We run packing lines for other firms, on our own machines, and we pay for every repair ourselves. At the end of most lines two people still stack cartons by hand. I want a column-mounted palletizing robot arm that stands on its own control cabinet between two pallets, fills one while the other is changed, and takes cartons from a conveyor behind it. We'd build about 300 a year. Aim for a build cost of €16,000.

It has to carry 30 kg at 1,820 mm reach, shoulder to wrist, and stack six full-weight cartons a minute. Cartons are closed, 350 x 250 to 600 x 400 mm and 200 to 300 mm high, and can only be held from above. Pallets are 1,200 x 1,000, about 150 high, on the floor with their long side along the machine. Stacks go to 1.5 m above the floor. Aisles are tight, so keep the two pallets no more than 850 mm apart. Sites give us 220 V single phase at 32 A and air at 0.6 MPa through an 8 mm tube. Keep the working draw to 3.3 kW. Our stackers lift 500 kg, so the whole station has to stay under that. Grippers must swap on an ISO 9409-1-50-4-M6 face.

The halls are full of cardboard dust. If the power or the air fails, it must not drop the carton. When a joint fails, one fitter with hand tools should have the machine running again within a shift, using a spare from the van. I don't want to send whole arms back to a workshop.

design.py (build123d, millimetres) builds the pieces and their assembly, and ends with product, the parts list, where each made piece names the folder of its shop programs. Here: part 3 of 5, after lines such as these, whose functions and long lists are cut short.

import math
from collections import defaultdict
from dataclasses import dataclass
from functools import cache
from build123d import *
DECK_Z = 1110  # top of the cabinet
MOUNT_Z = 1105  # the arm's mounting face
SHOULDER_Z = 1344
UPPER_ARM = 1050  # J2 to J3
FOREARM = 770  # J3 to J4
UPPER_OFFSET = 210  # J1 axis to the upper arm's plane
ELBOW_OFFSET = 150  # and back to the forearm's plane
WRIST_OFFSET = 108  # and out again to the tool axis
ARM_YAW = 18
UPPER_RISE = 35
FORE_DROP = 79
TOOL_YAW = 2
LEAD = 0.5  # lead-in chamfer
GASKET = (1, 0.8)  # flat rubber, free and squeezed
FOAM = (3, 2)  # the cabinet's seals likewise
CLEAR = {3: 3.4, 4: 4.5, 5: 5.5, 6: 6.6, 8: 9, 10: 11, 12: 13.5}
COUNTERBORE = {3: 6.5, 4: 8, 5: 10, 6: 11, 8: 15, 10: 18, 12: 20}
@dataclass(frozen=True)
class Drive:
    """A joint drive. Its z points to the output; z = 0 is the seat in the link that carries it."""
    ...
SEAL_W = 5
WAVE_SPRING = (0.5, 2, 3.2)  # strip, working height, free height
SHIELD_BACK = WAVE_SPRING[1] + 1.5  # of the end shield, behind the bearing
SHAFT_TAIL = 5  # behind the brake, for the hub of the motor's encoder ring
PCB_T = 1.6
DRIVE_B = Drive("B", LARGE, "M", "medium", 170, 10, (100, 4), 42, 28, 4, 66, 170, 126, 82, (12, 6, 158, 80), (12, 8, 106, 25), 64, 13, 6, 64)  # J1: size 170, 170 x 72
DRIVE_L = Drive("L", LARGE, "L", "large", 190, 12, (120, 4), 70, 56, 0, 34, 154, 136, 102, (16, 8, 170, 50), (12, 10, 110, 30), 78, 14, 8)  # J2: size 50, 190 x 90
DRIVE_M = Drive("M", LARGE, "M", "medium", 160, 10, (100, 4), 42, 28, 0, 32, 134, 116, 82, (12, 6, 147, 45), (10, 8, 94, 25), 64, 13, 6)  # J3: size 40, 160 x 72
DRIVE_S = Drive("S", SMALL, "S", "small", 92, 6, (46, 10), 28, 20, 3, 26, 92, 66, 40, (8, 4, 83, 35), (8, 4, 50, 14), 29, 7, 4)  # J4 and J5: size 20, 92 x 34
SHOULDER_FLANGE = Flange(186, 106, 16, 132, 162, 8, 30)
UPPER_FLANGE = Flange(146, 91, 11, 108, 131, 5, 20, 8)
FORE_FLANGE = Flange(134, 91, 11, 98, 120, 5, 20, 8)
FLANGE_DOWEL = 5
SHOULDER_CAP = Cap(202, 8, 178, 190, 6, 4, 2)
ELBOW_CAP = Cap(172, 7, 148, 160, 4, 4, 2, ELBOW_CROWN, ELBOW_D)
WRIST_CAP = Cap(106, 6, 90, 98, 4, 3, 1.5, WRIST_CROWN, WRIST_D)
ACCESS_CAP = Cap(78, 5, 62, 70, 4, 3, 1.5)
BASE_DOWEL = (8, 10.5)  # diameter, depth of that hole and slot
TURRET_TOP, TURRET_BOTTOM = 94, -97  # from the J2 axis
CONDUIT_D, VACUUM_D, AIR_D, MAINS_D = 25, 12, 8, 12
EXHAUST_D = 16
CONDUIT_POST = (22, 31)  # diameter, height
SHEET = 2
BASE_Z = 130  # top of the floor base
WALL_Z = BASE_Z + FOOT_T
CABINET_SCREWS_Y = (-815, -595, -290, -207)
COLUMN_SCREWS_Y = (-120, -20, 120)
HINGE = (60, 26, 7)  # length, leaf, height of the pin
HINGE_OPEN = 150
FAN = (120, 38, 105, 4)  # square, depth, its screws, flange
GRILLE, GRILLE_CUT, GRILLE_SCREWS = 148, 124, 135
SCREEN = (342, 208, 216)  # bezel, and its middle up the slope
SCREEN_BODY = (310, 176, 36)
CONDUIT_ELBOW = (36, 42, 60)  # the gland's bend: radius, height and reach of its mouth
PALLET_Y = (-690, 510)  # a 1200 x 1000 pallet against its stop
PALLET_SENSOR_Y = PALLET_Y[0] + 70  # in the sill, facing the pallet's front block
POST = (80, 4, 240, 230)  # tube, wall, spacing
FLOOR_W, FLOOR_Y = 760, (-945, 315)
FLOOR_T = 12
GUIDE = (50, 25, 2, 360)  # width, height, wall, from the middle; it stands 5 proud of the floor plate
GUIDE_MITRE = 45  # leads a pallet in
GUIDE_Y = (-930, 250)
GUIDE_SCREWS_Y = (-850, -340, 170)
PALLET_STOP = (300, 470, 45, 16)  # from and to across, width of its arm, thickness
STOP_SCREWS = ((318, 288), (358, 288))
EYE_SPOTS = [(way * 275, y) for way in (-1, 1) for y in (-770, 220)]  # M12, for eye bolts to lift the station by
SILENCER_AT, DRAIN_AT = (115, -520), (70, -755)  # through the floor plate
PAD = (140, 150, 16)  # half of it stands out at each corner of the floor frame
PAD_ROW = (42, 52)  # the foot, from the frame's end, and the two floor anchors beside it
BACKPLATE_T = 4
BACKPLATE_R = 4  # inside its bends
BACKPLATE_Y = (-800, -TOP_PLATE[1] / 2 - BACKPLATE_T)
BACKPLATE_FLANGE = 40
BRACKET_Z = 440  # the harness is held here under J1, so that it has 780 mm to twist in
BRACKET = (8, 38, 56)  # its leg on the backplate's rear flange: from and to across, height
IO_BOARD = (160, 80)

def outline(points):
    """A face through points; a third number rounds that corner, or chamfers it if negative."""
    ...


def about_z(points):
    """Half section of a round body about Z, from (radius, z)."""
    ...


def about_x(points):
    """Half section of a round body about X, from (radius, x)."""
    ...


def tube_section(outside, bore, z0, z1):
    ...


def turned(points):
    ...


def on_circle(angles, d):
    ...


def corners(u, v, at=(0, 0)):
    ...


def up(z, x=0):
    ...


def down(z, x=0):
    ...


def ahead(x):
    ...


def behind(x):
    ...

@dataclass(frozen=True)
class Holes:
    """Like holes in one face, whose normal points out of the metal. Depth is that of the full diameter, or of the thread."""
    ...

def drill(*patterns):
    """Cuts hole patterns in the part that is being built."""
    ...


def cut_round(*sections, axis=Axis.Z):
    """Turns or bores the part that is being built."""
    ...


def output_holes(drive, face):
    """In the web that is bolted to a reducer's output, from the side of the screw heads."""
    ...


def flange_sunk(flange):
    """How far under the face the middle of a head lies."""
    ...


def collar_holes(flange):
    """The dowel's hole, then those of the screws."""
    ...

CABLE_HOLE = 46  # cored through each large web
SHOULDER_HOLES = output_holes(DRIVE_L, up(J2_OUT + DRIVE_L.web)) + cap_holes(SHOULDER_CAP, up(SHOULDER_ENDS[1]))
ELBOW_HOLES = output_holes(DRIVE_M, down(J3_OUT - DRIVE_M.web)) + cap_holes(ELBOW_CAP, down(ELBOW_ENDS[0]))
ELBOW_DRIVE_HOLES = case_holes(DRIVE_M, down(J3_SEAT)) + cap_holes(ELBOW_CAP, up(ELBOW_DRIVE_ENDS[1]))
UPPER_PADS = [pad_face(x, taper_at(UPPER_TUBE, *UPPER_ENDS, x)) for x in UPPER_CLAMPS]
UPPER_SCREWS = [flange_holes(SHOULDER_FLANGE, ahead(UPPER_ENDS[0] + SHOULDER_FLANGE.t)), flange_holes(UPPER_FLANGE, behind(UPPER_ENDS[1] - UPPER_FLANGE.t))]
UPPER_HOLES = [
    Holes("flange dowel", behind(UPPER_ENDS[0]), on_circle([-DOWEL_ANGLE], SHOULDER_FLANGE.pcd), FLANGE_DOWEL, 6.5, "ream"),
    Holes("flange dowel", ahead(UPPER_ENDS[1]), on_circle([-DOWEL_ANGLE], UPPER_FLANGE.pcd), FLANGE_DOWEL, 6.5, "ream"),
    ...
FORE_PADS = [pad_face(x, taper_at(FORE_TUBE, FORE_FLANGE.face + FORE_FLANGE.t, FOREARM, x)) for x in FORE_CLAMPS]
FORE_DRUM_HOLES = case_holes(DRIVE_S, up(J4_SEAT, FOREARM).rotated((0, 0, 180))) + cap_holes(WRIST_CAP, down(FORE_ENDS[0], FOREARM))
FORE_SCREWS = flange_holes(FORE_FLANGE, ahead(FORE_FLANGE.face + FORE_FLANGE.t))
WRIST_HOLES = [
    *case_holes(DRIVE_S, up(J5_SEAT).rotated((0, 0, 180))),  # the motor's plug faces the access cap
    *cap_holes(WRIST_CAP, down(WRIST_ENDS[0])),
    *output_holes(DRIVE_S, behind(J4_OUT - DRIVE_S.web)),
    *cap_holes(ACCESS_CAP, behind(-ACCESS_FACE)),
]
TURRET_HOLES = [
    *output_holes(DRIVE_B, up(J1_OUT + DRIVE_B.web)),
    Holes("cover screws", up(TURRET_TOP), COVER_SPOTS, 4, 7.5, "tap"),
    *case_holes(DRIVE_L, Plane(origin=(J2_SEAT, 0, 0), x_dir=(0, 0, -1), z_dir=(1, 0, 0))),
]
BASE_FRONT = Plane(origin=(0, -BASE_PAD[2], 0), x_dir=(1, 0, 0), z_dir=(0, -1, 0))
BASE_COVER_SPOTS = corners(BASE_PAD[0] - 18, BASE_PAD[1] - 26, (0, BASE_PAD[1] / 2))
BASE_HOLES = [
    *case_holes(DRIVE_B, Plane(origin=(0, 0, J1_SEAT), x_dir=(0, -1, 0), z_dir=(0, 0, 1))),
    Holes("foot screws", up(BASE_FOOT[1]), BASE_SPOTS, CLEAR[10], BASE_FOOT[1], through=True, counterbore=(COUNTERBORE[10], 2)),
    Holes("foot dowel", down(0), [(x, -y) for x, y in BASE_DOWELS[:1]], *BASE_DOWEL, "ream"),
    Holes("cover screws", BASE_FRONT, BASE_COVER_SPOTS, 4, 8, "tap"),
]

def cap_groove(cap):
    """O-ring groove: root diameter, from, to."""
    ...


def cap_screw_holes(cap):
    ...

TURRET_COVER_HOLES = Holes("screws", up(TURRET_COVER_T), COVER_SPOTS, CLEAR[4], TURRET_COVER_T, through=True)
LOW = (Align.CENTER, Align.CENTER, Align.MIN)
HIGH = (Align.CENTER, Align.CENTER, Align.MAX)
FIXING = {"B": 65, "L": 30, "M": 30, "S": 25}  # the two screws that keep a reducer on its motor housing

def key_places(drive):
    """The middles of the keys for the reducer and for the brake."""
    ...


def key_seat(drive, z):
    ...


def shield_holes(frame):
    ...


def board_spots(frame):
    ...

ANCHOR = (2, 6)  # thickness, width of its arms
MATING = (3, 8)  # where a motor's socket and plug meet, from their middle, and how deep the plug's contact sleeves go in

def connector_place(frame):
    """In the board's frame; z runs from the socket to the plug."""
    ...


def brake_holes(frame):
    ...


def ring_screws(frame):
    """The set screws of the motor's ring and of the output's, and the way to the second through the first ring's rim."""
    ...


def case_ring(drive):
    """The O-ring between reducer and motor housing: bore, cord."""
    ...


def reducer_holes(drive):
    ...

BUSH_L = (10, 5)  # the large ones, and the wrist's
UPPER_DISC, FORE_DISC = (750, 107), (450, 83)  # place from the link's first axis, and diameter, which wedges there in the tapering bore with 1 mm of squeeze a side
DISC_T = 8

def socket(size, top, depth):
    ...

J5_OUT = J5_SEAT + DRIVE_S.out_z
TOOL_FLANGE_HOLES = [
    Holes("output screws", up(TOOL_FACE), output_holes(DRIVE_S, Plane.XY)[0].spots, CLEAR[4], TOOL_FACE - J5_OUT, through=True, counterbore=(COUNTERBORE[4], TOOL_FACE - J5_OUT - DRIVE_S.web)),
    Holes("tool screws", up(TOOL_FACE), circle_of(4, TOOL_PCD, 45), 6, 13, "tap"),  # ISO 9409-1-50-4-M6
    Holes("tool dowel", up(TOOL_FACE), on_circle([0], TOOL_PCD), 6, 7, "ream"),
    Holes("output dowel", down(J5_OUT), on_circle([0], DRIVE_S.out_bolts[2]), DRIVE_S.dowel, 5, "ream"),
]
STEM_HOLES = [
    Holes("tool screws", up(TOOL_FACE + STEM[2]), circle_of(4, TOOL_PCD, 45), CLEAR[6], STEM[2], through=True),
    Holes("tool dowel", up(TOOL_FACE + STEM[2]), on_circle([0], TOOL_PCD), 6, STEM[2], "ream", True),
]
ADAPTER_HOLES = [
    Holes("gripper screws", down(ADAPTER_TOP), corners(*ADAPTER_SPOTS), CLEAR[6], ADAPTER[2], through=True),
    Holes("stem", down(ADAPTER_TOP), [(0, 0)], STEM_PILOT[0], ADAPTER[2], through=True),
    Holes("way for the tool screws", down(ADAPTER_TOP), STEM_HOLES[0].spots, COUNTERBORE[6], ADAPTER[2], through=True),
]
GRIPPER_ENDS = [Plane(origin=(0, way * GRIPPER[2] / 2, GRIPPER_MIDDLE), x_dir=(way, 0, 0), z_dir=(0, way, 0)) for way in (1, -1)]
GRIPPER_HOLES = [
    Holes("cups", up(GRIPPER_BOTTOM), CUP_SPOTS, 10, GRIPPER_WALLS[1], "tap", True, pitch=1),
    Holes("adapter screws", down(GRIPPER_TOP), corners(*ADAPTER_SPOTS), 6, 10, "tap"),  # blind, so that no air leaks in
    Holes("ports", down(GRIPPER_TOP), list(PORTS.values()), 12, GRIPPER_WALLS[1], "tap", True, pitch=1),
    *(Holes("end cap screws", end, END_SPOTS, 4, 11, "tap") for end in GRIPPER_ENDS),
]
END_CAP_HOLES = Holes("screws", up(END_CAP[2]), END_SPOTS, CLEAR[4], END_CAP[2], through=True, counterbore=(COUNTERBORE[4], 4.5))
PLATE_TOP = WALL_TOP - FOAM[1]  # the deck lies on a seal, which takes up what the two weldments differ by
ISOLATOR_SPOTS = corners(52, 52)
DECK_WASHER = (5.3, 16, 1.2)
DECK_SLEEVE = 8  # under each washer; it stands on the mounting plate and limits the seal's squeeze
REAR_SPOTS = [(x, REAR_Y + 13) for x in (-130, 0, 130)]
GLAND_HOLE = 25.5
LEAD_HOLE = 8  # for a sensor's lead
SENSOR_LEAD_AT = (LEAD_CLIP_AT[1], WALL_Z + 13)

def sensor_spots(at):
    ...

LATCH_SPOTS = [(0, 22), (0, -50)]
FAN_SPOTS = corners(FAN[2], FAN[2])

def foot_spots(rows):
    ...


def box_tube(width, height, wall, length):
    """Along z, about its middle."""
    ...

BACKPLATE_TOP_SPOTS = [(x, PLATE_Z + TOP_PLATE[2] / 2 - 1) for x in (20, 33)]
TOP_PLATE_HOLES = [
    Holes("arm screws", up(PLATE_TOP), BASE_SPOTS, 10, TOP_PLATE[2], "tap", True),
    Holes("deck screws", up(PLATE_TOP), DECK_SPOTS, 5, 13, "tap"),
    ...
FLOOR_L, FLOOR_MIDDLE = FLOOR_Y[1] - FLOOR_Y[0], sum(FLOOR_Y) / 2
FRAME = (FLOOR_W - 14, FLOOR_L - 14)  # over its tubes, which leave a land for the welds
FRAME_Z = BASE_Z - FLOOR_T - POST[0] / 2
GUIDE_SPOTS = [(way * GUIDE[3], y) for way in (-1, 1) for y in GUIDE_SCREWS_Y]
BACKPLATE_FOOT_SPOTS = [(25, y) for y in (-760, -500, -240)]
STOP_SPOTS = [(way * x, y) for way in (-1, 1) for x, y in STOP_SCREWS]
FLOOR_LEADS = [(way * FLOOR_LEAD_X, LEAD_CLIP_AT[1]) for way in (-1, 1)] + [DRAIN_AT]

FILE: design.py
FLOOR_HOLES = [
    Holes(name, up(FLOOR_T), spots, thread, FLOOR_T, "tap", True)
    for name, spots, thread in (
        ("foot and stop screws", foot_spots(CABINET_SCREWS_Y + COLUMN_SCREWS_Y) + STOP_SPOTS, 10), ("guide screws", GUIDE_SPOTS, 8), ("sheet screws", REAR_SPOTS + BACKPLATE_FOOT_SPOTS, 6), ("eye bolts", EYE_SPOTS, 12),
    )
] + [Holes("leads and drain", up(FLOOR_T), FLOOR_LEADS, LEAD_HOLE, FLOOR_T, through=True)]  # fmt: skip


def floor_flat():
    with BuildSketch() as flat:
        with Locations((0, FLOOR_MIDDLE)):
            RectangleRounded(FLOOR_W, FLOOR_L, 10)
        with Locations(SILENCER_AT):
            Circle(GLAND_HOLE / 2, mode=Mode.SUBTRACT)
    return flat.face()


def make_floor_plate():
    with BuildPart() as part:
        extrude(floor_flat(), FLOOR_T, dir=(0, 0, 1))
        drill(*FLOOR_HOLES)
    return part.part


def frame_tube(length, mitred, *holes):
    """Along z; a mitred one is longest at +x."""
    half = POST[0] / 2
    with BuildPart() as part:
        add(box_tube(POST[0], POST[0], POST[1], length))
        if mitred:
            extrude(Plane.XZ * outline([(half + 1, length / 2 + 1), (-half - 1, length / 2 - POST[0] - 1), (-half - 1, POST[0] + 1 - length / 2), (half + 1, -length / 2 - 1)]), POST[0], both=True, mode=Mode.INTERSECT)
        drill(*holes)
    return part.part


FRAME_VENT = Holes("vent", behind(-POST[0] / 2), [(0, 0)], 5, POST[1], through=True)
SILL_HOLES = [
    Holes("pallet sensor", ahead(POST[0] / 2), [(PALLET_SENSOR_Y - FLOOR_MIDDLE, 0)], 18, POST[1], "tap", True, pitch=1),
    Holes("its tail, and vent", behind(-POST[0] / 2), [(PALLET_SENSOR_Y - FLOOR_MIDDLE, 0)], 19, POST[1], through=True),
]
BEARER_LENGTH = FRAME[0] - 2 * POST[0]


def make_floor_sill():
    return frame_tube(FRAME[1], True, *SILL_HOLES)


def make_floor_end():
    return frame_tube(FRAME[0], True, FRAME_VENT)


def make_floor_bearer():
    return frame_tube(BEARER_LENGTH, False, FRAME_VENT)


PAD_HOLES = [
    Holes("foot", up(PAD[2]), [(0, PAD_ROW[0])], 16, PAD[2], "tap", True),
    Holes("floor anchors", up(PAD[2]), [(way * PAD_ROW[1], PAD_ROW[0]) for way in (-1, 1)], CLEAR[12], PAD[2], through=True),
]


def pad_flat():
    with BuildSketch() as flat:
        RectangleRounded(*PAD[:2], 10)
    return flat.face()


def make_foot_pad():
    with BuildPart() as part:
        extrude(pad_flat(), PAD[2], dir=(0, 0, 1))
        drill(*PAD_HOLES)
    return part.part


FOOT_STEM = (12, 75)  # from, to


def make_levelling_foot():
    with BuildPart() as part:
        revolve(about_z([(0, 0), (40, 0), (40, 4), (12, FOOT_STEM[0] - 2), (12, FOOT_STEM[0]), (8, FOOT_STEM[0]), (8, FOOT_STEM[1], -1), (0, FOOT_STEM[1])]), Axis.Z)
        add(socket(8, FOOT_STEM[1], 8), mode=Mode.SUBTRACT)  # it is set from above
    return part.part


GUIDE_LENGTH = GUIDE_Y[1] - GUIDE_Y[0]
GUIDE_ROW = [(0, y - sum(GUIDE_Y) / 2) for y in GUIDE_SCREWS_Y]
GUIDE_HOLES = [
    Holes(name, Plane(origin=(0, way * GUIDE[1] / 2, 0), x_dir=(1, 0, 0), z_dir=(0, way, 0)), GUIDE_ROW, d, GUIDE[2], through=True)
    for name, way, d in (("access", 1, COUNTERBORE[8]), ("screws", -1, CLEAR[8]))
]


GUIDE_LEAD = GUIDE[0] * math.tan(math.radians(GUIDE_MITRE))


def make_pallet_guide():
    """The pallet runs along its +x face. Both ends are mitred, so that it suits either side."""
    x, z = GUIDE[0] / 2, GUIDE_LENGTH / 2
    with BuildPart() as part:
        add(box_tube(*GUIDE[:3], GUIDE_LENGTH))
        extrude(Plane.XZ * outline([(-x, z), (-x, -z), (x, GUIDE_LEAD - z), (x, z - GUIDE_LEAD)]), GUIDE[1], both=True, mode=Mode.INTERSECT)
        drill(*GUIDE_HOLES)
    return part.part


def pallet_stop_flat():
    """An arm that reaches back from the floor plate's corner and out behind the pallet."""
    (x0, x1, wide, _), edge, y0, y1 = PALLET_STOP, FLOOR_W / 2, GUIDE_Y[1] + 10, PALLET_Y[1]
    with BuildSketch() as flat:
        add(outline([(x0, y0, 6), (edge, y0, 6), (edge, y1, 4), (x1, y1, 6), (x1, y1 + wide, 6), (edge - wide, y1 + wide, 15), (x0, FLOOR_Y[1], 30)]))
    return flat.face()


STOP_HOLES = Holes("screws", up(PALLET_STOP[3]), STOP_SCREWS, CLEAR[10], PALLET_STOP[3], through=True)


def make_pallet_stop():
    with BuildPart() as part:
        extrude(pallet_stop_flat(), PALLET_STOP[3], dir=(0, 0, 1))
        drill(STOP_HOLES)
    return part.part


# ---- backplate and what it carries
EAR = 4

# side (-1 is left), y and z of each; then width, height and depth
DEVICES = {
    "Servo drive 1 kW": [(-1, -755, 700), (-1, -575, 700)],
    "Servo drive 3 kW": [(-1, -665, 700)],
    "Servo drive 400 W": [(-1, -505, 700), (-1, -445, 700)],
    "Motion controller": [(-1, -690, 420)],
    "Braking resistor": [(-1, -400, 300)],
    "Earth bar": [(-1, -385, 700)],
    "Arm socket": [(-1, -285, 560)],
    "Mains filter": [(1, -740, 560)],
    "Logic supply": [(1, -470, 560)],
    "Buffer module": [(1, -570, 560)],
    "Filter regulator": [(1, -740, 300)],
    "Air receiver": [(1, -275, 440)],
    "Solenoid valve": [(1, -650, 300)],
    "Blow-off valve": [(1, -580, 300)],
    "Vacuum ejector": [(1, SILENCER_AT[1], 300)],
    "Vacuum filter": [(1, -430, 300)],
}
DEVICE_SIZES = {
    "Servo drive 1 kW": (55, 160, 170), "Servo drive 3 kW": (85, 160, 170), "Servo drive 400 W": (40, 160, 150), "Motion controller": (150, 110, 50), "Braking resistor": (60, 165, 30),
    "Earth bar": (24, 100, 16), "Arm socket": (45, 120, 50), "Mains filter": (60, 100, 45), "Logic supply": (95, 160, 35), "Buffer module": (60, 120, 100), "Filter regulator": (50, 150, 60),
    "Air receiver": (150, 480, 150), "Solenoid valve": (30, 110, 50), "Blow-off valve": (30, 110, 50), "Vacuum ejector": (50, 150, 50), "Vacuum filter": (50, 150, 50),
}  # fmt: skip
RAIL = (-590, 810, 360)  # y, z, length; top hat rail to EN 60715, 35 x 7.5
RAIL_DEVICES = {"Breaker": [-740], "Control breaker": [-700], "Contactor": [-657, -608], "Safety relay": [-566, -541], "Terminal block": [-475]}
RAIL_SIZES = {"Breaker": (36, 82, 70), "Control breaker": (36, 82, 70), "Contactor": (45, 78, 86), "Safety relay": (23, 100, 112), "Terminal block": (100, 56, 42)}
IO_AT = (-520, 440)
IO_SPOTS = corners(IO_BOARD[0] - 10, IO_BOARD[1] - 10)
EARTH_STUDS = {"supply": (1, -780, 440), "terminals": (1, -530, 690), "cabinet": (1, -370, 170), "drives": (-1, -345, 700), "left door": (-1, -310, 170), "right door": (1, -270, 720)}


def on_backplate(side, y, z):
    """x runs along the plate, y up and z out of it."""
    return Plane(origin=(side * BACKPLATE_T / 2, y, z), x_dir=(0, side, 0), z_dir=(side, 0, 0))


def ear_spots(name):
    return [(0, way * (DEVICE_SIZES[name][1] / 2 + 7)) for way in (1, -1)]


RAIL_SPOTS = [(way * (RAIL[2] / 2 - 6), 0) for way in (-1, 1)]


def backplate_holes(name, side, y, z, spots, thread=4):
    return Holes(name, on_backplate(side, y, z), spots, thread, BACKPLATE_T, "tap", True)


BRACKET_FACE = Plane(origin=(0, BACKPLATE_Y[1] + BACKPLATE_T, BRACKET_Z), x_dir=(-1, 0, 0), z_dir=(0, 1, 0))
BRACKET_SPOTS = [(-sum(BRACKET[:2]) / 2, z) for z in (24, 46)]
BACKPLATE_HOLES = [
    Holes("harness bracket", BRACKET_FACE, BRACKET_SPOTS, 5, BACKPLATE_T, "tap", True),
    *(backplate_holes(name, *at, ear_spots(name)) for name, places in DEVICES.items() for at in places),
    backplate_holes("rail", 1, *RAIL[:2], RAIL_SPOTS),
    backplate_holes("board", -1, *IO_AT, IO_SPOTS, 3),
    *(backplate_holes("earth", *at, [(0, 0)], 6) for at in EARTH_STUDS.values()),
]
BACKPLATE_EDGE = (BACKPLATE_Y[1] - BACKPLATE_R, BASE_Z + BACKPLATE_T + BACKPLATE_R)  # where its two bends begin
BACKPLATE_ENDS = (BACKPLATE_Y[1] - 15, BASE_Z + 20, PLATE_TOP - 1)  # of the foot flange; of the rear flange
PASS_HOLE = (-330, 900, 40)  # cables change sides here


def backplate_web():
    (y, z), (foot_end, low, top) = BACKPLATE_EDGE, BACKPLATE_ENDS
    with BuildSketch() as web:
        add(outline([(BACKPLATE_Y[0], z), (foot_end, z), (foot_end, low), (y, low), (y, top), (-400, top, 10), (BACKPLATE_Y[0], 850, 10)]))
        with Locations(PASS_HOLE[:2]):
            Circle(PASS_HOLE[2] / 2, mode=Mode.SUBTRACT)
    return web.face()


def flange_section():
    """The bend and flange of the backplate, as (x, distance from the start of the bend)."""
    x, r, end = BACKPLATE_T / 2, BACKPLATE_R, BACKPLATE_R + BACKPLATE_T
    return outline([(-x, -1), (-x, end, end), (BACKPLATE_FLANGE, end), (BACKPLATE_FLANGE, r), (x, r, r), (x, -1)])


def make_backplate():
    (y, z), (foot_end, low, top) = BACKPLATE_EDGE, BACKPLATE_ENDS
    with BuildPart() as part:
        extrude(Plane.YZ * backplate_web(), BACKPLATE_T / 2, both=True)
        extrude(Plane(origin=(0, y, low)) * flange_section(), top - low, dir=(0, 0, 1))
        extrude(Plane(origin=(0, BACKPLATE_Y[0], z), x_dir=(1, 0, 0), z_dir=(0, 1, 0)) * flange_section(), foot_end - BACKPLATE_Y[0], dir=(0, 1, 0))
        drill(*BACKPLATE_HOLES, *BACKPLATE_FIXINGS)
    return part.part


BACKPLATE_FIXINGS = [
    Holes("foot screws", up(BASE_Z + BACKPLATE_T), BACKPLATE_FOOT_SPOTS, CLEAR[6], BACKPLATE_T, through=True),
    Holes("top screws", TOP_PLATE_HOLES[2].face.offset(BACKPLATE_T), BACKPLATE_TOP_SPOTS, CLEAR[5], BACKPLATE_T, through=True),
]


BRACKET_BEND = BRACKET_FACE.origin.Y + BACKPLATE_T + BACKPLATE_R  # where its shelf ends
BRACKET_HOLES = Holes("screws", BRACKET_FACE.offset(BACKPLATE_T), BRACKET_SPOTS, CLEAR[5], BACKPLATE_T, through=True)


def bracket_shelf():
    """It reaches out to J1's axis."""
    (x0, x1, _), r = BRACKET, 20
    with BuildSketch() as shelf:
        add(outline([(x0, BRACKET_BEND), (x1, BRACKET_BEND), (x1, x1, r), (-x1, x1, r), (-x1, -x1, r), (x0, -2 * x1 - x0, r)]))
        Circle(CABLE_HOLE / 2, mode=Mode.SUBTRACT)
    return shelf.face()


def make_harness_bracket():
    (x0, x1, high), t, back, y = BRACKET, BACKPLATE_T, BRACKET_FACE.origin.Y, BRACKET_BEND + 1
    with BuildPart() as part:
        extrude(up(BRACKET_Z) * bracket_shelf(), t, dir=(0, 0, 1))
        leg = outline([(y, 0), (y, t), (back + t, t, BACKPLATE_R), (back + t, high), (back, high), (back, 0, BACKPLATE_R + t)])
        extrude(Pos(x0, 0, BRACKET_Z) * (Plane.YZ * leg), x1 - x0, dir=(1, 0, 0))
        drill(BRACKET_HOLES)
    return part.part


def make_io_board():
    with BuildPart() as part:
        with BuildSketch():
            RectangleRounded(*IO_BOARD, 3)
            with Locations(*IO_SPOTS):
                Circle(1.6, mode=Mode.SUBTRACT)
        extrude(amount=PCB_T)
    return part.part


# ================================================================ bought units of the cabinet; z points out of the face that they sit on
def make_device(name):
    """A unit that stands on two mounting ears, clear of the screws from the other side."""
    w, h, d = DEVICE_SIZES[name]
    with BuildPart() as part:
        Box(24, h + 28, EAR, align=LOW)
        if name == "Air receiver":
            add(Pos(0, 0, d / 2) * Rot(90, 0, 0) * turned([(0, -h / 2), (w / 2 - 4, -h / 2, 25), (w / 2 - 4, h / 2, 25), (0, h / 2)]))
            Box(24, h - 60, 10, align=LOW)
        elif name == "Arm socket":
            Box(w, h, d, align=LOW)
            with Locations((0, 0, d)):
                Box(*arm_insert(), align=HIGH, mode=Mode.SUBTRACT)
        elif name in ("Filter regulator", "Vacuum ejector", "Vacuum filter"):
            Box(w, h / 3, d, align=LOW)
            with Locations(Pos(0, 0, d / 2) * Rot(90, 0, 0)):
                Cylinder(w / 2 - 4, h)
        else:
            Box(w, h, d, align=LOW)
            with Locations((0, h / 4, d)):
                Box(w - 14, h / 5, 1.5, align=HIGH, mode=Mode.SUBTRACT)
        if name.startswith("Servo"):
            with Locations((0, -h / 4, d)), GridLocations(w / 2, 0, 2, 1):
                Box(12, h / 3, 8, align=LOW)
            with Locations((w / 2, 0, 55)), Locations(*[(0, 0, 10 * k) for k in range(-3, 4)]):
                Box(16, h, 4, mode=Mode.SUBTRACT)
        Box(w, h, 1, align=LOW, mode=Mode.SUBTRACT)
        drill(Holes("ears", up(EAR), ear_spots(name), CLEAR[4], EAR, through=True))
    return part.part


def arm_insert():
    w, h, _ = DEVICE_SIZES["Arm socket"]
    return w - 11, h - 16, 12


def make_arm_plug():
    """The hood on the arm's ten cables; it passes the mounting plate's bore, so that the arm comes off as one."""
    w, h, d = DEVICE_SIZES["Arm socket"]
    with BuildPart() as part:
        Box(w, h, d, align=LOW)
        fillet(part.edges().filter_by(Axis.Z), 4)
        Box(*arm_insert(), align=HIGH)
    return part.part


def make_silencer():
    """It hangs through the floor plate, and takes the exhaust hose on top."""
    return turned([(0, -80), (11.5, -80, 2), (11.5, -20), (12.5, -20, -LEAD), (12.5, 0), (17, 0), (17, 8), (12, 8), (12, 26), (EXHAUST_D / 2, 26), (EXHAUST_D / 2, 8), (0, 8)])


def make_rail():
    half = [(13.5, 0), (13.5, 6.5), (17.5, 6.5), (17.5, 7.5), (12.5, 7.5), (12.5, 1)]
    with BuildPart() as part:
        extrude(Plane.YZ * outline(half + [(-y, z) for y, z in half[::-1]]), RAIL[2] / 2, both=True)
        drill(Holes("screws", up(1), RAIL_SPOTS, CLEAR[4], 1, through=True))
    return part.part


def make_rail_device(name):
    """Two catches of its foot snap under the lips of the rail."""
    w, h, d = RAIL_SIZES[name]
    half = [(16.5, 7.5), (16.5, 20), (17.5, 20), (17.5, 6.5), (16.7, 6.5), (16.7, 5), (17.7, 3), (18.7, 3), (18.7, 20), (20, 20), (20, 3), (h / 2, 3), (h / 2, 0.65 * d), (22, 0.65 * d), (22, d)]
    with BuildPart() as part:
        extrude(Plane.YZ * outline(half + [(-y, z) for y, z in half[::-1]]), w / 2, both=True)
    return part.part


def make_inlet_grille():
    """Louvred grille; its filter mat is left out"""
    slats, t = 11, 9
    with BuildPart() as part:
        with BuildSketch():
            RectangleRounded(GRILLE, GRILLE, 4)
        extrude(amount=t)
        for k in range(slats):
            y = (k - (slats - 1) / 2) * 12
            extrude(Plane.YZ * outline([(y - 5, t), (y - 1, t), (y + 4, 3), (y, 3)]), GRILLE / 2 - (3 if abs(y) < 55 else 12), both=True, mode=Mode.SUBTRACT)
        with BuildSketch():
            RectangleRounded(GRILLE_CUT, GRILLE_CUT, 6)
        extrude(amount=-10)
        with Locations((0, 0, 4)):
            Box(GRILLE_CUT - 6, GRILLE_CUT - 6, 60, align=HIGH, mode=Mode.SUBTRACT)
        drill(GRILLE_HOLES)
    return part.part


def make_fan():
    """It blows in, so that the cabinet stands under clean air and every gap leaks outward. Its filter mat lies behind the door's slots, and is left out"""
    side, depth, _, flange = FAN
    with BuildPart() as part:
        with BuildSketch():
            RectangleRounded(side, side, 4)
        extrude(amount=flange)
        Cylinder(side / 2 - 0.5, depth, align=LOW)
        Cylinder(side / 2 - 2.5, depth, align=LOW, mode=Mode.SUBTRACT)
        with Locations((0, 0, depth)):
            Cylinder(22, depth - 6, align=HIGH)
            Box(side - 3, 4, 2, align=HIGH)
            Box(4, side - 3, 2, align=HIGH)
        add([turned(tube_section(d + 4, d, depth - 2, depth)) for d in (56, 76, 96)])
        with Locations((0, 0, depth / 2)), PolarLocations(35, 7), Locations(Rot(35, 0, 0)):
            Box(38, 26, 1.5)
        drill(Holes("studs", up(flange), FAN_SPOTS, CLEAR[4], flange, through=True))
    return part.part


GRILLE_HOLES = Holes("screws", down(0), corners(GRILLE_SCREWS, GRILLE_SCREWS), 4, 5.2, "tap")
SCREEN_HOLES = Holes("screws", down(0), corners(SCREEN[0] - 16, SCREEN[1] - 16), 3, 4.8, "tap")
DISPLAY = (296, 166)


def make_touchscreen():
    with BuildPart() as part:
        with BuildSketch():
            RectangleRounded(*SCREEN[:2], 6)
        extrude(amount=7)
        chamfer(part.edges().group_by(Axis.Z)[-1], 1.5)
        Box(*SCREEN_BODY, align=HIGH)
        with Locations((0, 0, 7)):
            Box(*DISPLAY, 1, align=HIGH, mode=Mode.SUBTRACT)
        drill(SCREEN_HOLES)
    return part.part


def make_display():
    with BuildPart() as part, Locations((0, 0, 7)):
        Box(*DISPLAY, 1, align=HIGH)
    return part.part


BARREL = 42  # behind the panel; 22 mm devices to IEC 60947-5-1
HEADS = {
    "Emergency stop": [(15, 0), (15, 10), (11, 10), (11, 16), (19, 16), (19, 26, 4), (0, 28)],
    "Power lamp": [(15, 0), (15, 6), (13, 6), (13, 13, 5), (0, 14)],
    "Start button": [(12.5, 0), (12.5, 2.5, -1), (9, 2.5), (9, 3.5), (0, 3.5)],
    "Metal button": [(12.5, 0), (12.5, 2.5, -1), (9, 2.5), (9, 1.5), (8, 1.5), (8, 3), (0, 3)],
    "Brake selector": [(12.5, 0), (12.5, 2.5, -1), (9, 2.5), (9, 5, -1), (0, 5)],
    "Lamp foot": [(25, 0), (25, 20, -1), (0, 20)],
    "Buzzer": [(16, 0), (16, 32, 9), (0, 32)],
}


def make_panel_device(name):
    return turned([(0, -BARREL), (9, -BARREL), (9, -16), (11, -16), (11, 0), *HEADS[name]])


def make_lamp_dome():
    return turned([(0, 20), (23, 20), (23, 44, 20), (0, 44)])


def make_isolator_plate():
    with BuildPart() as part:
        with BuildSketch():
            RectangleRounded(68, 68, 4)
        extrude(amount=5)
        Cylinder(30, 18, align=LOW)
        drill(Holes("screws", up(5), ISOLATOR_SPOTS, CLEAR[4], 5, through=True), Holes("shaft", up(18), [(0, 0)], 8, 18, through=True))
    return part.part


def make_isolator_knob():
    with BuildPart() as part:
        revolve(about_z([(0, -12), (3.95, -12), (3.95, 18), (30, 18), (30, 32, 3), (0, 32)]), Axis.Z)
        with BuildSketch(Plane.XY.offset(32)):
            SlotOverall(54, 13, rotation=90)
        extrude(amount=12, taper=5)
    return part.part


ISOLATOR_HOLES = Holes("screws", up(0), ISOLATOR_SPOTS, 4, 11, "tap")


def make_isolator_switch():
    with BuildPart() as part:
        Box(64, 64, 16, align=HIGH)
        Box(50, 56, 62, align=HIGH)
        drill(ISOLATOR_HOLES, Holes("shaft", up(0), [(0, 0)], 8, 11))
    return part.part


def make_gland(bore, thread=25):
    """Cable gland, or with thread 16 a bulkhead union for the air."""
    r, length = thread / 2, 9
    with BuildPart() as part:
        with BuildSketch():
            RegularPolygon(r + 3.5, 6, major_radius=False)
        extrude(amount=6)
        revolve(about_z([(0, -length), (r, -length, -LEAD), (r, 0), (r + 3, 0), (r + 3, 9), (r + 4.5, 9), (r + 4.5, 28, 3), (0, 28)]), Axis.Z)
        cut_round(tube_section(min(bore, thread - 4), 0, -20, 30), tube_section(bore, 0, 8, 30))
    return part.part


def make_conduit_gland():
    """A swivel elbow whose long bend suits the vacuum hose; the conduit leaves it along x."""
    (bend, high, reach), r, bore, length = CONDUIT_ELBOW, CONDUIT_D / 2, 21, 15
    with BuildPart() as part:
        with BuildSketch():
            RegularPolygon(r + 3.5, 6, major_radius=False)
            Circle(bore / 2, mode=Mode.SUBTRACT)
        extrude(amount=high - bend)
        revolve(about_z([(bore / 2, -length), (r, -length, -LEAD), (r, 0), (bore / 2, 0)]), Axis.Z)
        with BuildSketch(Plane.XY.offset(high - bend)):
            Circle(r + 1.5)
            Circle(bore / 2, mode=Mode.SUBTRACT)
        revolve(axis=Axis((bend, 0, high - bend), (0, 1, 0)), revolution_arc=90)
        revolve(Pos(0, 0, high) * about_x([(bore / 2, bend), (r + 3.5, bend, -1), (r + 3.5, reach, 2), (r, reach), (r, bend + 4), (bore / 2, bend + 4)]), Axis((0, 0, high), (1, 0, 0)))
    return part.part


def make_panel_socket():
    """M12, to IEC 61076-2-101."""
    return turned([(0, -14), (6, -14), (6, -9), (8, -9, -LEAD), (8, 0), (10, 0), (10, 4), (6, 4), (6, 14, -LEAD), (0, 14)])


def make_blanking_plug():
    """It closes the cord's entry on the side that is not used."""
    return turned([(0, -9), (12.5, -9, -LEAD), (12.5, 0), (17, 0), (17, 22, 5), (0, 22)])


SENSOR_HOLES = Holes("screws", down(0), sensor_spots((0, 0)), 3, 6, "tap")


def make_deck_switch():
    with BuildPart() as part:
        with Locations((5, 0, 0)):
            Box(48, 28, 26, align=LOW)
        fillet(part.edges().filter_by(Axis.Y).group_by(Axis.Z)[-1], 3)
        with Locations(Pos(19, 0, 30) * Rot(0, 20, 0)):
            Cylinder(2, 14)
        drill(SENSOR_HOLES)
    return part.part


def make_deck_switch_collar():
    with BuildPart() as part:
        revolve(Pos(0, 0, 14) * about_x([(0, -19), (12.5, -19), (12.5, -31, 3), (4, -31), (4, -40), (0, -40)]), Axis((0, 0, 14), (1, 0, 0)))
    return part.part


def make_deck_sensor():
    with BuildPart() as part:
        Box(36, 20, 10, align=LOW)
        revolve(Pos(0, 0, 22) * about_x([(0, -32), (14, -32, -2), (14, -2), (15, -2), (15, 22), (11, 22), (11, 34, -2), (0, 34)]), Axis((0, 0, 22), (1, 0, 0)))
        drill(SENSOR_HOLES)
    return part.part


SENSOR_BARREL = (-POST[0] - 2, 7)  # from the sill's outer face; its lens stays 5 behind the guide


def make_pallet_sensor():
    """It looks along z."""
    tail, lens = SENSOR_BARREL
    return turned([(0, tail), (9, tail, -1), (9, lens, -LEAD), (7, lens), (7, lens - 0.5), (0, lens - 0.5)])


def make_lead_clip():
    """It holds a pallet sensor's lead, which runs along x."""
    with BuildPart() as part:
        Box(14, 34, EAR, align=LOW)
        Box(14, 16, 20, align=LOW)
        with Locations(Pos(0, 0, SENSOR_LEAD_AT[1] - WALL_Z) * Rot(0, 90, 0)):
            Cylinder(2, 20, mode=Mode.SUBTRACT)
        drill(Holes("screws", up(EAR), [(0, -12), (0, 12)], CLEAR[3], EAR, through=True))
    return part.part


def make_hinge_leaf(fixed):
    """The pin runs along y over the origin; the fixed leaf lies at +x, and has the outer knuckles and a stop."""
    (length, leaf, rise), way = HINGE, 1 if fixed else -1
    with BuildPart() as part:
        with Locations((way * leaf / 2 + way * 0.75, 0, 0)):
            Box(leaf - 1.5, length, rise, align=LOW)
        with Locations(Pos(0, 0, rise) * Rot(90, 0, 0)):
            Cylinder(rise - 0.3, length + 1, mode=Mode.SUBTRACT)
            Cylinder(rise - 0.5, length if fixed else length / 3 - 0.2)
            Cylinder(rise if fixed else 2.55, length / 3 if fixed else length, mode=Mode.SUBTRACT)
            if fixed:
                Cylinder(2.5, length)
        for y, wide in ((-length / 3, length / 3), (length / 3, length / 3)) if fixed else ((0, length / 3 - 0.2),):
            with Locations((way * 6, y, 0.5)):
                Box(5, wide, rise - 0.5, align=LOW)
        if fixed:
            extrude(Plane.XZ * outline([(9, rise), (14, rise), *[(x, rise + z) for d in (28, 18) for x, z in on_circle([180 - HINGE_OPEN], d)]]), 8, both=True)
        drill(Holes("screws", up(rise), [(way * 17, -18), (way * 17, 18)], CLEAR[4], rise, through=True, countersink=9.2))
    return part.part


LATCH_HOLES = Holes("screws", down(0), [(u, -v) for u, v in LATCH_SPOTS], 3, 5, "tap")


def make_latch_body():
    with BuildPart() as part:
        with BuildSketch(), Locations((0, -16)):
            RectangleRounded(26, 96, 5)
        extrude(amount=8, taper=8)
        Cylinder(7.8, SHEET, align=HIGH)
        drill(LATCH_HOLES, Holes("spindle", up(8), [(0, 0)], 11, 8 + SHEET, through=True))
    return part.part


CAM_Z = -2 * SHEET - FOAM[1] - 0.3  # the cam clears the door stop by more than the two sheets stray
CAM_HOLE = Holes("screw", down(CAM_Z - 2.9), [(0, 0)], 5, 9, "tap")


def make_latch_handle():
    with BuildPart() as part:
        revolve(about_z([(0, CAM_Z), (5.45, CAM_Z), (5.45, 8.05), (9, 8.05), (9, 16), (0, 16)]), Axis.Z)
        with Locations((0, 0, CAM_Z)):
            Box(7, 7, 2.9, align=HIGH)
        extrude(Plane.YZ * outline([(6, 12), (6, 20), (-22, 64, 2), (-28, 60, 2), (-4, 16), (-4, 12)]), 8, both=True)
        drill(CAM_HOLE)
    return part.part


def make_latch_cam():
    """It reaches along +x, behind the door stop; its ramped edge draws the door onto its seal."""
    ramp = 1.5
    with BuildPart() as part:
        with BuildSketch(Plane.XY.offset(CAM_Z - ramp)) as blade, Locations((22, 0)):
            SlotOverall(64, 20)
        extrude(amount=ramp - 3)
        extrude(blade.sketch, ramp, taper=70)
        with Locations((0, 0, CAM_Z)):
            Box(7.1, 7.1, 3, align=HIGH, mode=Mode.SUBTRACT)
    return part.part


def make_grommet(hole, bore, wall):
    r, lip = hole / 2, hole / 2 + 2.5
    return turned([(bore / 2, 1.5), (lip, 1.5, 1), (lip, 0), (r, 0), (r, -wall), (lip, -wall), (lip, -wall - 1.5, 1), (bore / 2, -wall - 1.5)])


def make_deck_washer():
    (bore, outside, t), foot = DECK_WASHER, PLATE_TOP - DECK_Z
    return turned([(bore / 2, foot), (DECK_SLEEVE / 2, foot), (DECK_SLEEVE / 2, 0), (outside / 2, 0), (outside / 2, t), (bore / 2, t)])


def make_floor_grommet():
    """It is pushed in from above, and drawn 0.2 into the plate."""
    r, bore = LEAD_HOLE / 2 + 0.2, 2
    return turned([(bore, 1.5), (r + 2.5, 1.5, 1), (r + 2.5, 0), (r, 0), (r, -FLOOR_T, -LEAD), (bore, -FLOOR_T)])


def make_washer(bore, outside, t):
    return turned(tube_section(outside, bore, 0, t))


LUGS = {6: (12, 1, 22, 10, 6.4), 3: (6, 0.8, 7, 3.5, 2.6)}  # eye, thickness, reach; barrel's length and diameter
TOOTHED = {6: (6.4, 11, 0.7), 3: (3.2, 6, 0.4)}  # DIN 6798 A


def barrel_end(d):
    return 0, LUGS[d][2], LUGS[d][4] / 2 + 0.3


def make_ring_terminal(d):
    eye, t, reach, length, barrel = LUGS[d]
    with BuildPart() as part:
        with BuildSketch():
            Circle(eye / 2)
            Rectangle(1.1 * barrel, reach, align=(Align.CENTER, Align.MIN))
            Circle(TOOTHED[d][0] / 2, mode=Mode.SUBTRACT)
        extrude(amount=t)
        with Locations(Pos(barrel_end(d)) * Rot(90, 0, 0)):
            Cylinder(barrel / 2, length, align=LOW)
    return part.part


# ================================================================ where each copy goes, what joins it, and in which order
AT, BODIES, JOINS, STANDARD = defaultdict(list), defaultdict(list, station=[]), [], {}
HERE = Location()
UNDER, SIDEWAYS = (0, 0, -1), (1, 0, 0)
SCREWS = {"cap": ("Screw", "ISO4762"), "button": ("Button screw", "ISO7380"), "sunk": ("Countersunk screw", "ISO10642")}


def point(frame, *at):
    return [round(v, 3) for v in (frame * Pos(*at)).position]


def heading(frame, way=(0, 0, 1)):
    return [round(v, 6) for v in (frame * Pos(way)).position - frame.position]


def copies(name, piece):
    return [place * piece for place in AT[name]]


class Bench:
    """A sub-assembly and its steps. Places count in its frame; way, in the piece's own axes, is where a piece comes from."""

    def __init__(self, name, frame=HERE, body="station"):
        self.name, self.frame, self.body, self.steps = name, frame, body, []

    def on(self, frame, body):
        self.frame, self.body = frame, body

    def place(self, name, place=HERE, body=None):
        AT[name].append(self.frame * place)
        BODIES[body or self.body].append(copy := f"{name}-{len(AT[name])}")
        return copy

    def step(self, put, place=HERE, way=(0, 0, 1), travel=60):
        self.steps.append({"put": put, "from": heading(self.frame * place, way), "travel": travel})

    def fit(self, name, *places, way=(0, 0, 1), travel=60, body=None, **joins):
        """One step; joins are given as kind=copy or kind=[copies]."""
        put = [self.place(name, place, body) for place in places or [HERE]]
        self.step(put, (places or [HERE])[0], way, travel)
        JOINS.extend([copy, other, kind] for copy in put for kind, to in joins.items() for other in ([to] if isinstance(to, str) else to))
        return put[0] if len(put) == 1 else put

    def unit(self, parts, place=HERE, way=(0, 0, 1), travel=60):
        """The parts of a bought unit, as (name, body) or (name, body, place)."""
        put = [self.place(name, (*at, place)[0], body) for name, body, *at in parts]
        self.step(put, place, way, travel)
        return put

    def screws(self, places, d, length, kind="cap", frame=HERE, body=None, travel=None):
        # class 12.9 in the drives and 10.9 elsewhere; all go in with thread locker, which is not listed
        STANDARD[name := f"{SCREWS[kind][0]} M{d}x{length}"] = f"{SCREWS[kind][1]} M{d}x{length}"
        return self.fit(name, *[frame * place for place in places], travel=travel or length + 5, body=body)

    def washers(self, places, d):
        # they come captive on their screws
        STANDARD[name := f"Washer M{d}"] = f"ISO7089 M{d}"
        self.fit(name, *places, travel=20)

    def set_screw(self, holes, length, frame, body):
        """Its point bears on what the hole ends at."""
        STANDARD[name := f"Set screw M3x{length}"] = f"ISO4026 M3x{length}"
        self.fit(name, frame * holes.places(length - holes.depth)[0], travel=25, body=body)

    def dowels(self, places, d, length, into, way=(0, 0, 1), body=None):
        # m6 pins in H7 holes, both drawn at their nominal size
        STANDARD[name := f"Dowel {d}x{length}"] = f"ISO2338 {d}x{length}"
        self.fit(name, *places, way=way, travel=length + 5, body=body, press=into)

    def round_corner(self, *moves):
        """The last step's way in goes on, outward, by these moves."""
        step = self.steps[-1]
        first = Vector(step.pop("from")) * step.pop("travel")
        step["path"] = [[round(v, 3) for v in move] for move in (first, *moves)]

    def take(self, bench, place=HERE, way=(0, 0, 1), travel=300):
        self.steps.append({"group": bench.name, "steps": bench.steps})
        self.step(["@" + bench.name], place, way, travel)


def spots_on(face, spots):
    return [face.location * Pos(*spot) for spot in spots]


# ---- the frames of the links
BASE = Pos(0, 0, MOUNT_Z)
TURRET = Pos(0, 0, SHOULDER_Z) * Rot(0, 0, ARM_YAW + 90)
UPPER = TURRET * Plane.YZ.offset(UPPER_OFFSET).location * Rot(0, 0, UPPER_RISE)
ELBOW = UPPER * Pos(UPPER_ARM, 0, 0) * Rot(0, 0, 180)
FORE = UPPER * Pos(UPPER_ARM, 0, -ELBOW_OFFSET) * Rot(0, 0, -UPPER_RISE - FORE_DROP)
WRIST = FORE * Pos(FOREARM, 0, WRIST_OFFSET) * Rot(0, 0, FORE_DROP - 90) * Rot(0, 90, 0)
TOOL = Pos(WRIST.position) * Rot(0, 0, TOOL_YAW) * down(0).location


@dataclass(frozen=True)
class ArmJoint:
    name: str
    drive: Drive
    carrier: str
    moves: str
    seat: Location  # the drive's frame
    web: Location  # under the heads of its output screws
    middle: float  # of its range of 360 degrees, from the pose as drawn
    ratio: int  # turns of the motor to one of the joint
    rating: tuple  # rated and peak N m, degrees a second

    output = property(lambda s: s.web * Pos(0, 0, -s.drive.web - s.drive.out_z))
    board = property(lambda s: s.seat * down(s.drive.board_z).location)
    rotor = property(lambda s: s.name + " rotor")


# Rated torque is the motor's (3.8, 8.9 and 1 N m) through its gearing at 75%, or the reducer's mean limit if that is less (J4). The peak is the reducer's repeated peak;
#   J1's drive keeps below it, for the sake of J2's bearing.
J1 = ArmJoint("base", DRIVE_B, "station", "turret", BASE * BASE_HOLES[0].face.location, TURRET * TURRET_HOLES[0].face.location, -90 - ARM_YAW, -125, (356, 750, 180))
J2 = ArmJoint("shoulder", DRIVE_L, "turret", "upper arm", TURRET * TURRET_HOLES[3].face.location, UPPER * SHOULDER_HOLES[0].face.location, 90 - UPPER_RISE, -160, (1068, 1534, 120))
J3 = ArmJoint("elbow", DRIVE_M, "upper arm", "forearm", ELBOW * ELBOW_DRIVE_HOLES[0].face.location, FORE * ELBOW_HOLES[0].face.location, -UPPER_RISE - FORE_DROP, -160, (456, 841, 150))
J4 = ArmJoint("levelling", DRIVE_S, "forearm", "wrist", FORE * FORE_DRUM_HOLES[0].face.location, WRIST * WRIST_HOLES[3].face.location, 90 - FORE_DROP, 161, (64, 120, 210))
J5 = ArmJoint("tool turn", DRIVE_S, "wrist", "tool", WRIST * WRIST_HOLES[0].face.location, TOOL * Pos(0, 0, J5_OUT + DRIVE_S.web), 0, 81, (60, 96, 210))
ARM_JOINTS = (J1, J2, J3, J4, J5)
MOTORS, GEARING, SOCKETS = {}, {}, {}


# ---- the middle line of the harness, as (body, point); each stretch ends in a bush or at a branch
def on(body, frame, *points):
    return [(body, Vector(point(frame, *p))) for p in points]


def beside(line, offset):
    """A line that runs beside another, and starts at offset from it."""
    result = [(line[0][0], line[0][1] + offset)]
    for (_, a), (body, b), (_, c) in zip(line, line[1:], line[2:]):
        way = (b - a).normalized()
        mitre = way + (c - b).normalized()
        result.append((body, b + offset - way * (offset.dot(mitre) / way.dot(mitre))))
        offset -= mitre * (2 * offset.dot(mitre) / mitre.dot(mitre))
    return result + [(line[-1][0], line[-1][1] + offset)]


def in_bush(joint):
    return on(joint.moves, joint.web, (0, 0, 1 - joint.drive.web))


def through_tube(joint):
    return on(joint.carrier, joint.seat, (0, 0, joint.drive.board_z + 2)) + in_bush(joint)


UPPER_RUN, FORE_RUN = 26, -15  # beside a tube's axis, where the harness passes the collars
TO_TURRET = on("station", HERE, (0, 0, BRACKET_Z + BUSH_L[0])) + in_bush(J1)
TO_SHOULDER = TO_TURRET + on("turret", TURRET, (0, 0, -78), (-72, 0, -55), (-72, 0, 0)) + through_tube(J2)
TO_UPPER_DISC = TO_SHOULDER + on("upper arm", UPPER, (0, 0, UPPER_RUN + 6), (UPPER_DISC[0] - 60, 0, 0), (UPPER_DISC[0], 0, 0))
TO_ELBOW_BRANCH = TO_UPPER_DISC + on("upper arm", ELBOW, (220, 0, 0))
TO_ELBOW = TO_ELBOW_BRANCH + on("upper arm", ELBOW, (86, 0, UPPER_RUN), (44, 0, 69), (0, 0, 69)) + through_tube(J3)
TO_FORE_DISC = TO_ELBOW + on("forearm", FORE, (0, 0, FORE_RUN), (FORE_DISC[0] - 60, 0, 0), (FORE_DISC[0], 0, 0))
TO_WRIST_BRANCH = TO_FORE_DISC + on("forearm", FORE, (FOREARM - 220, 0, 0))


def bush_place(stretch):
    """A bush is turned so that its holes meet the cables as they arrive."""
    (_, before), (_, end) = stretch[-2:]
    return Plane(origin=end, x_dir=beside(stretch, Vector(heading(TURRET, SIDEWAYS)))[-1][1] - end, z_dir=end - before).location


BUSHES = {
    J1.name: ("Cable bush 8-way", bush_place(TO_TURRET)),
    J2.name: ("Cable bush 6-way", bush_place(TO_SHOULDER)),
    J3.name: ("Cable bush 4-way", bush_place(TO_ELBOW)),
    J4.name: ("Cable bush 2-way", J4.web * Pos(0, 0, 1 - J4.drive.web)),
}


def rotor_group(joint):
    drive, frame = joint.drive, joint.drive.frame
    bench = Bench(joint.rotor, joint.seat, joint.rotor)
    shaft = bench.fit(f"Rotor shaft {drive.motor}")
    rotor = bench.fit(f"Rotor {drive.motor}", way=UNDER, travel=130, glue=shaft)
    rings = []
    for z, way in ((drive.wall_z, (0, 0, 1)), (drive.end_z + frame.spigot - frame.bearing[2], UNDER)):
        rings.append(bench.unit([(f"Bearing inner ring {frame.name}", joint.rotor), (f"Bearing outer ring {frame.name}", joint.carrier)], Pos(0, 0, z), way, 50))
        JOINS.append([rings[-1][0], shaft, "press"])
    bench.fit(f"Key {frame.name}", key_seat(drive, key_places(drive)[1]).location, travel=20, press=shaft)
    return bench, shaft, rotor, rings[0][1]


def cartridge(joint):
    """A whole drive, built and run in on the bench. With two set screws loosened, brake, shield and reducer come off again."""
    drive, size, frame, kind = joint.drive, joint.drive.name, joint.drive.frame, joint.drive.frame.name
    bench, turned_by = Bench(joint.name + " drive", joint.seat, joint.carrier), joint.seat.inverse() * joint.output
    shield_at, brake_at, tail_at, board_at = Pos(0, 0, drive.end_z), Pos(0, 0, drive.brake_z), Pos(0, 0, drive.tail_z), down(drive.board_z).location
    housing = bench.fit(f"Motor housing {size}")
    bench.fit(f"Shaft seal {kind}", Pos(0, 0, drive.flange_t + drive.boss[1] - SEAL_W), press=housing)
    stator = bench.fit(f"Stator {drive.motor}", way=UNDER, travel=100, glue=housing)
    group, shaft, rotor, front_ring = rotor_group(joint)
    bench.take(group, way=UNDER, travel=160)
    JOINS.append([front_ring, housing, "press"])
    bench.fit(f"Wave spring {kind}", Pos(0, 0, drive.brake_z + SHIELD_BACK - WAVE_SPRING[1]), way=UNDER)
    bench.fit(f"End shield {kind}", shield_at, way=UNDER)
    bench.screws(shield_holes(frame)[0].places(), 3, 16, frame=shield_at)
    earth = shield_earth(drive)
    bench.fit("Earth terminal M3", earth, travel=20)
    bench.fit("Toothed washer M3", earth * Pos(0, 0, LUGS[3][1]), travel=20)
    bench.screws([earth * Pos(0, 0, LUGS[3][1] + TOOTHED[3][2])], 3, 6)
    bench.unit([(f"Brake {drive.brake}", joint.carrier), (f"Brake disc {drive.brake}", joint.rotor)], brake_at, UNDER)
    bench.screws(brake_holes(frame)[0].places(), frame.brake[4], BRAKE_SCREW[kind], frame=brake_at)
    bench.fit(f"Motor encoder ring {kind}", tail_at, way=UNDER, body=joint.rotor)
    bench.set_screw(ring_screws(frame)[0], 8, tail_at, joint.rotor)
    bench.fit(f"Key {kind}", key_seat(drive, key_places(drive)[0]).location, travel=20, body=joint.rotor, press=shaft)
    bench.fit(f"Tube seal {kind}", Pos(0, 0, drive.nose_z + frame.nose_l - frame.tube_seal[1]), body=joint.rotor, press=shaft)
    bench.fit("O-ring {:g}x{:g}".format(*case_ring(drive)), Pos(0, 0, drive.flange_t + 0.4 * case_ring(drive)[1]))
    parts = [(f"Reducer case {size}", joint.carrier), (f"Output bearing {size}", joint.carrier), (f"Reducer input {size}", joint.rotor)]
    case, ring, gear_in, gearing, flange = bench.unit(parts + [(f"Reducer gearing {size}", joint.moves, turned_by), (f"Output flange {size}", joint.moves, turned_by)])
    bench.screws(reducer_holes(drive)[1].places(), drive.case_bolts[1], FIXING[size])
    bench.fit(f"Cable tube {size}", Pos(0, 0, drive.board_z + 2), way=UNDER, travel=230, body=joint.moves, glue=flange)
    _, outer_ring = bench.unit([(f"Tube bearing inner ring {kind}", joint.moves), (f"Tube bearing outer ring {kind}", joint.rotor)], Pos(0, 0, drive.tail_z - SHAFT_TAIL), UNDER)
    JOINS.append([outer_ring, shaft, "press"])
    bench.fit(f"Output encoder ring {kind}", tail_at, way=UNDER, body=joint.moves)
    bench.set_screw(ring_screws(frame)[1], 6, tail_at, joint.moves)
    bench.fit("Board post", *[brake_at * place for place in brake_holes(frame)[1].places()], travel=20)
    bench.fit(f"Joint board {kind}", board_at, travel=30)
    anchor = bench.fit(f"Cable anchor {kind}", board_at, travel=30)
    bench.screws(spots_on(up(PCB_T + ANCHOR[0]), board_spots(frame)), 3, 8, "button", board_at)
    SOCKETS[joint.name] = bench.fit(f"Motor socket {kind}", board_at * connector_place(frame), way=(0, 1, 0), travel=30, snap=anchor)
    bench.dowels([Pos(-drive.case_bolts[2] / 2, 0, -drive.dowel)], drive.dowel, DOWELS[size][0], ring if drive.brim else case, UNDER)
    MOTORS[joint.name], GEARING[joint.name] = [stator, rotor], [gear_in, gearing]
    return bench


BRAKE_SCREW = {"large": 25, "small": 16}

DOWELS = {"B": (24, 16), "L": (28, 20), "M": (24, 16), "S": (16, 10)}  # lengths, in the case and in the output


def shield_earth(drive):
    """Where the ring terminal lies, with its barrel toward the motor's socket."""
    return Pos(0, 0, drive.end_z) * shield_holes(drive.frame)[3].places()[0] * Rot(0, 0, 180)


def plug_in(line, joint):
    """The motor's plug goes on when its drive is in: J1's from the column, J2's through the turret's top, the others from their caps."""
    frame, out = joint.drive.frame, lambda far: heading(joint.board, (0, 0, far))
    line.fit(f"Motor plug {frame.name}", down(joint.drive.board_z).location * connector_place(frame), travel=MATING[1] + 1, press=SOCKETS[joint.name])
    line.round_corner(*{J1.name: (out(100), (0, 500, 0)), J2.name: (out(35), (0, 0, 200))}.get(joint.name, (out(100),)))


def dowelled_link(joint, link, frame):
    """The output's dowel is pressed into the bare link, over an anvil behind its web, so that no press force passes the reducer's bearing."""
    drive, bench = joint.drive, Bench(link.lower(), frame, joint.moves)
    copy = bench.fit(link)
    bench.on(joint.output, joint.moves)
    bench.dowels([Pos(drive.out_bolts[2] / 2, 0, drive.out_z - drive.dowel - 1.5)], drive.dowel, DOWELS[drive.name][1], copy, UNDER)
    return bench, copy


def fit_joint(line, joint, link, frame, way):
    """Bolts a drive into the link that carries it, and the next link onto its output."""
    drive, cast = joint.drive, joint is not J5
    line.on(joint.seat, joint.carrier)
    line.take(cartridge(joint), travel=240)
    line.screws(reducer_holes(drive)[0].places(), drive.case_bolts[1], drive.case_bolts[3])
    plug_in(line, joint)
    line.on(frame, joint.moves)
    group, copy = dowelled_link(joint, link, frame)
    line.take(group, way=way, travel=150)
    line.on(joint.web, joint.moves)
    holes = output_holes(drive, Plane.XY)[0]
    if cast:
        line.washers(holes.places(), drive.out_bolts[1])
    line.screws(holes.places(drive.washer[2] * cast), drive.out_bolts[1], drive.out_bolts[3])
    if cast:
        bush, place = BUSHES[joint.name]
        line.fit(bush, joint.web.inverse() * place, travel=130, press=copy)
    line.on(frame, joint.moves)
    return copy


def fit_tube(line, name, disc, bush, stretch):
    """A link's tube comes with a rubber disc wedged in it, whose bush holds the harness on its axis."""
    bench, holder = Bench(name.lower(), line.frame, line.body), Bench(disc.lower(), bush_place(stretch), line.body)
    tube = bench.fit(name)
    holder.fit(bush, press=holder.fit(disc, Pos(0, 0, (BUSH_L[0] - DISC_T) / 2), press=tube))
    bench.take(holder, way=(-1, 0, 0), travel=UPPER_DISC[0])
    line.take(bench, way=SIDEWAYS, travel=60)
    return tube


def bolt_flange(line, flange, holes):
    for hole in holes:
        line.screws(hole.places(-flange_sunk(flange)), flange.thread, flange.screw_l, "sunk", travel=150)


def close_cap(line, name, cap, face):
    bench = Bench(f"{name} {len(AT[name]) + 1}", line.frame * face.location, line.body)
    root, z0, z1 = cap_groove(cap)
    bench.fit(name)
    bench.fit(f"O-ring {round(root):g}x{cap.cord:g}", Pos(0, 0, (z0 + z1) / 2), way=UNDER, travel=20)
    line.take(bench, face.location, travel=40)
    line.screws(cap_screw_holes(cap).places(), cap.thread, CAP_SCREW[cap.thread], frame=face.location)


CAP_SCREW = {3: 8, 4: 10}


def fit_clips(line, pads):
    for face in pads:
        line.fit("Conduit post", face.location)
        line.fit("Conduit clip", face.location * Pos(0, 0, CONDUIT_POST[1]))


def gripper():
    bench = Bench("gripper", TOOL, "tool")
    bench.fit("Gripper body")
    for end in GRIPPER_ENDS:
        bench.fit("Gripper gasket", end.location)
        bench.fit("Gripper end cap", cap_at := end.offset(GASKET[1]).location)
        bench.screws(END_CAP_HOLES.places(), 4, 14, frame=cap_at)
    bench.fit("Suction cup", *GRIPPER_HOLES[0].places(), travel=20)
    for name, place in zip(("Vacuum fitting", "Spare port", "Vacuum switch"), GRIPPER_HOLES[2].places()):
        bench.fit(name, place, travel=20)
    return bench


def build_arm(line):
    """From the base out; the caps come last, when the harness is in."""
    line.dowels(TOP_PLATE_HOLES[6].places(-9.5), BASE_DOWEL[0], 18, "Mounting plate-1")
    line.on(BASE, "station")
    line.fit("Base")
    line.screws(BASE_HOLES[2].places(), 10, 40)
    fit_joint(line, J1, "Turret", TURRET, (0, 0, 1))
    housing = fit_joint(line, J2, "Shoulder housing", UPPER, (0, 0, 1))
    line.dowels(collar_holes(SHOULDER_FLANGE)[0].places(-6), FLANGE_DOWEL, 12, housing)
    tube = fit_tube(line, "Upper arm tube", "Upper harness disc", "Cable bush 6-way", TO_UPPER_DISC)
    bolt_flange(line, SHOULDER_FLANGE, UPPER_SCREWS[0])
    line.dowels(UPPER_HOLES[1].places(-6), FLANGE_DOWEL, 12, tube)
    line.fit("Elbow drive housing", UPPER.inverse() * ELBOW, way=(-1, 0, 0))
    bolt_flange(line, UPPER_FLANGE, UPPER_SCREWS[1])
    housing = fit_joint(line, J3, "Elbow housing", FORE, UNDER)
    line.dowels(collar_holes(FORE_FLANGE)[0].places(-6), FLANGE_DOWEL, 12, housing)
    fit_tube(line, "Forearm", "Forearm harness disc", "Cable bush 4-way", TO_FORE_DISC)
    bolt_flange(line, FORE_FLANGE, FORE_SCREWS)
    fit_joint(line, J4, "Wrist housing", WRIST, (-1, 0, 0))
    flange = fit_joint(line, J5, "Tool flange", TOOL, (0, 0, 1))
    line.dowels(TOOL_FLANGE_HOLES[2].places(-6.5), 6, 14, flange)
    stem = Bench("stem", TOOL, "tool")
    stem.fit("Gripper adapter", weld=stem.fit("Tool stem"))  # a 5 mm fillet all round
    line.take(stem, travel=60)
    line.screws(STEM_HOLES[0].places(), 6, 20, travel=145)
    line.take(gripper(), travel=60)
    line.screws(ADAPTER_HOLES[0].places(), 6, 16)

    line.on(BASE * BASE_FRONT.location, "station")
    line.fit("Base gasket", travel=20)
    line.on(line.frame * Pos(0, 0, GASKET[1]), "station")
    line.fit("Base cover", travel=20)
    line.screws(spots_on(up(SHEET), BASE_COVER_SPOTS), 4, 8, "button")
    line.on(TURRET * Pos(0, 0, TURRET_TOP), "turret")
    line.fit("Turret gasket")
    line.on(line.frame * Pos(0, 0, GASKET[1]), "turret")
    line.fit("Turret cover")
    line.screws(TURRET_COVER_HOLES.places(), 4, 10, "button")
    for frame, body, name, cap, face in (
        (UPPER, "upper arm", "Shoulder cap", SHOULDER_CAP, SHOULDER_HOLES[2].face),
        (ELBOW, "upper arm", "Elbow cap", ELBOW_CAP, ELBOW_DRIVE_HOLES[2].face),
        (FORE, "forearm", "Elbow cap", ELBOW_CAP, ELBOW_HOLES[2].face),
        (FORE, "forearm", "Wrist cap", WRIST_CAP, FORE_DRUM_HOLES[2].face.rotated((0, 0, 180))),
        (WRIST, "wrist", "Wrist cap", WRIST_CAP, WRIST_HOLES[2].face),
        (WRIST, "wrist", "Access cap", ACCESS_CAP, WRIST_HOLES[5].face),
    ):
        line.on(frame, body)
        close_cap(line, name, cap, face)
    for frame, body, pads in ((UPPER, "upper arm", UPPER_PADS), (FORE, "forearm", FORE_PADS)):
        line.on(frame, body)
        fit_clips(line, pads)
    line.on(HERE, "station")


# ---- floor base, column and cabinet
SIDES = {-1: "left", 1: "right"}
BEARERS_Y = (-POST[3] / 2, POST[3] / 2)  # under the posts


def lying(x, y, x_dir, z_dir):
    return Plane(origin=(x, y, FRAME_Z), x_dir=x_dir, z_dir=z_dir).location


def pallet_sensor(way):
    return Plane(origin=(way * FRAME[0] / 2, PALLET_SENSOR_Y, FRAME_Z), x_dir=(0, 1, 0), z_dir=(way, 0, 0)).location
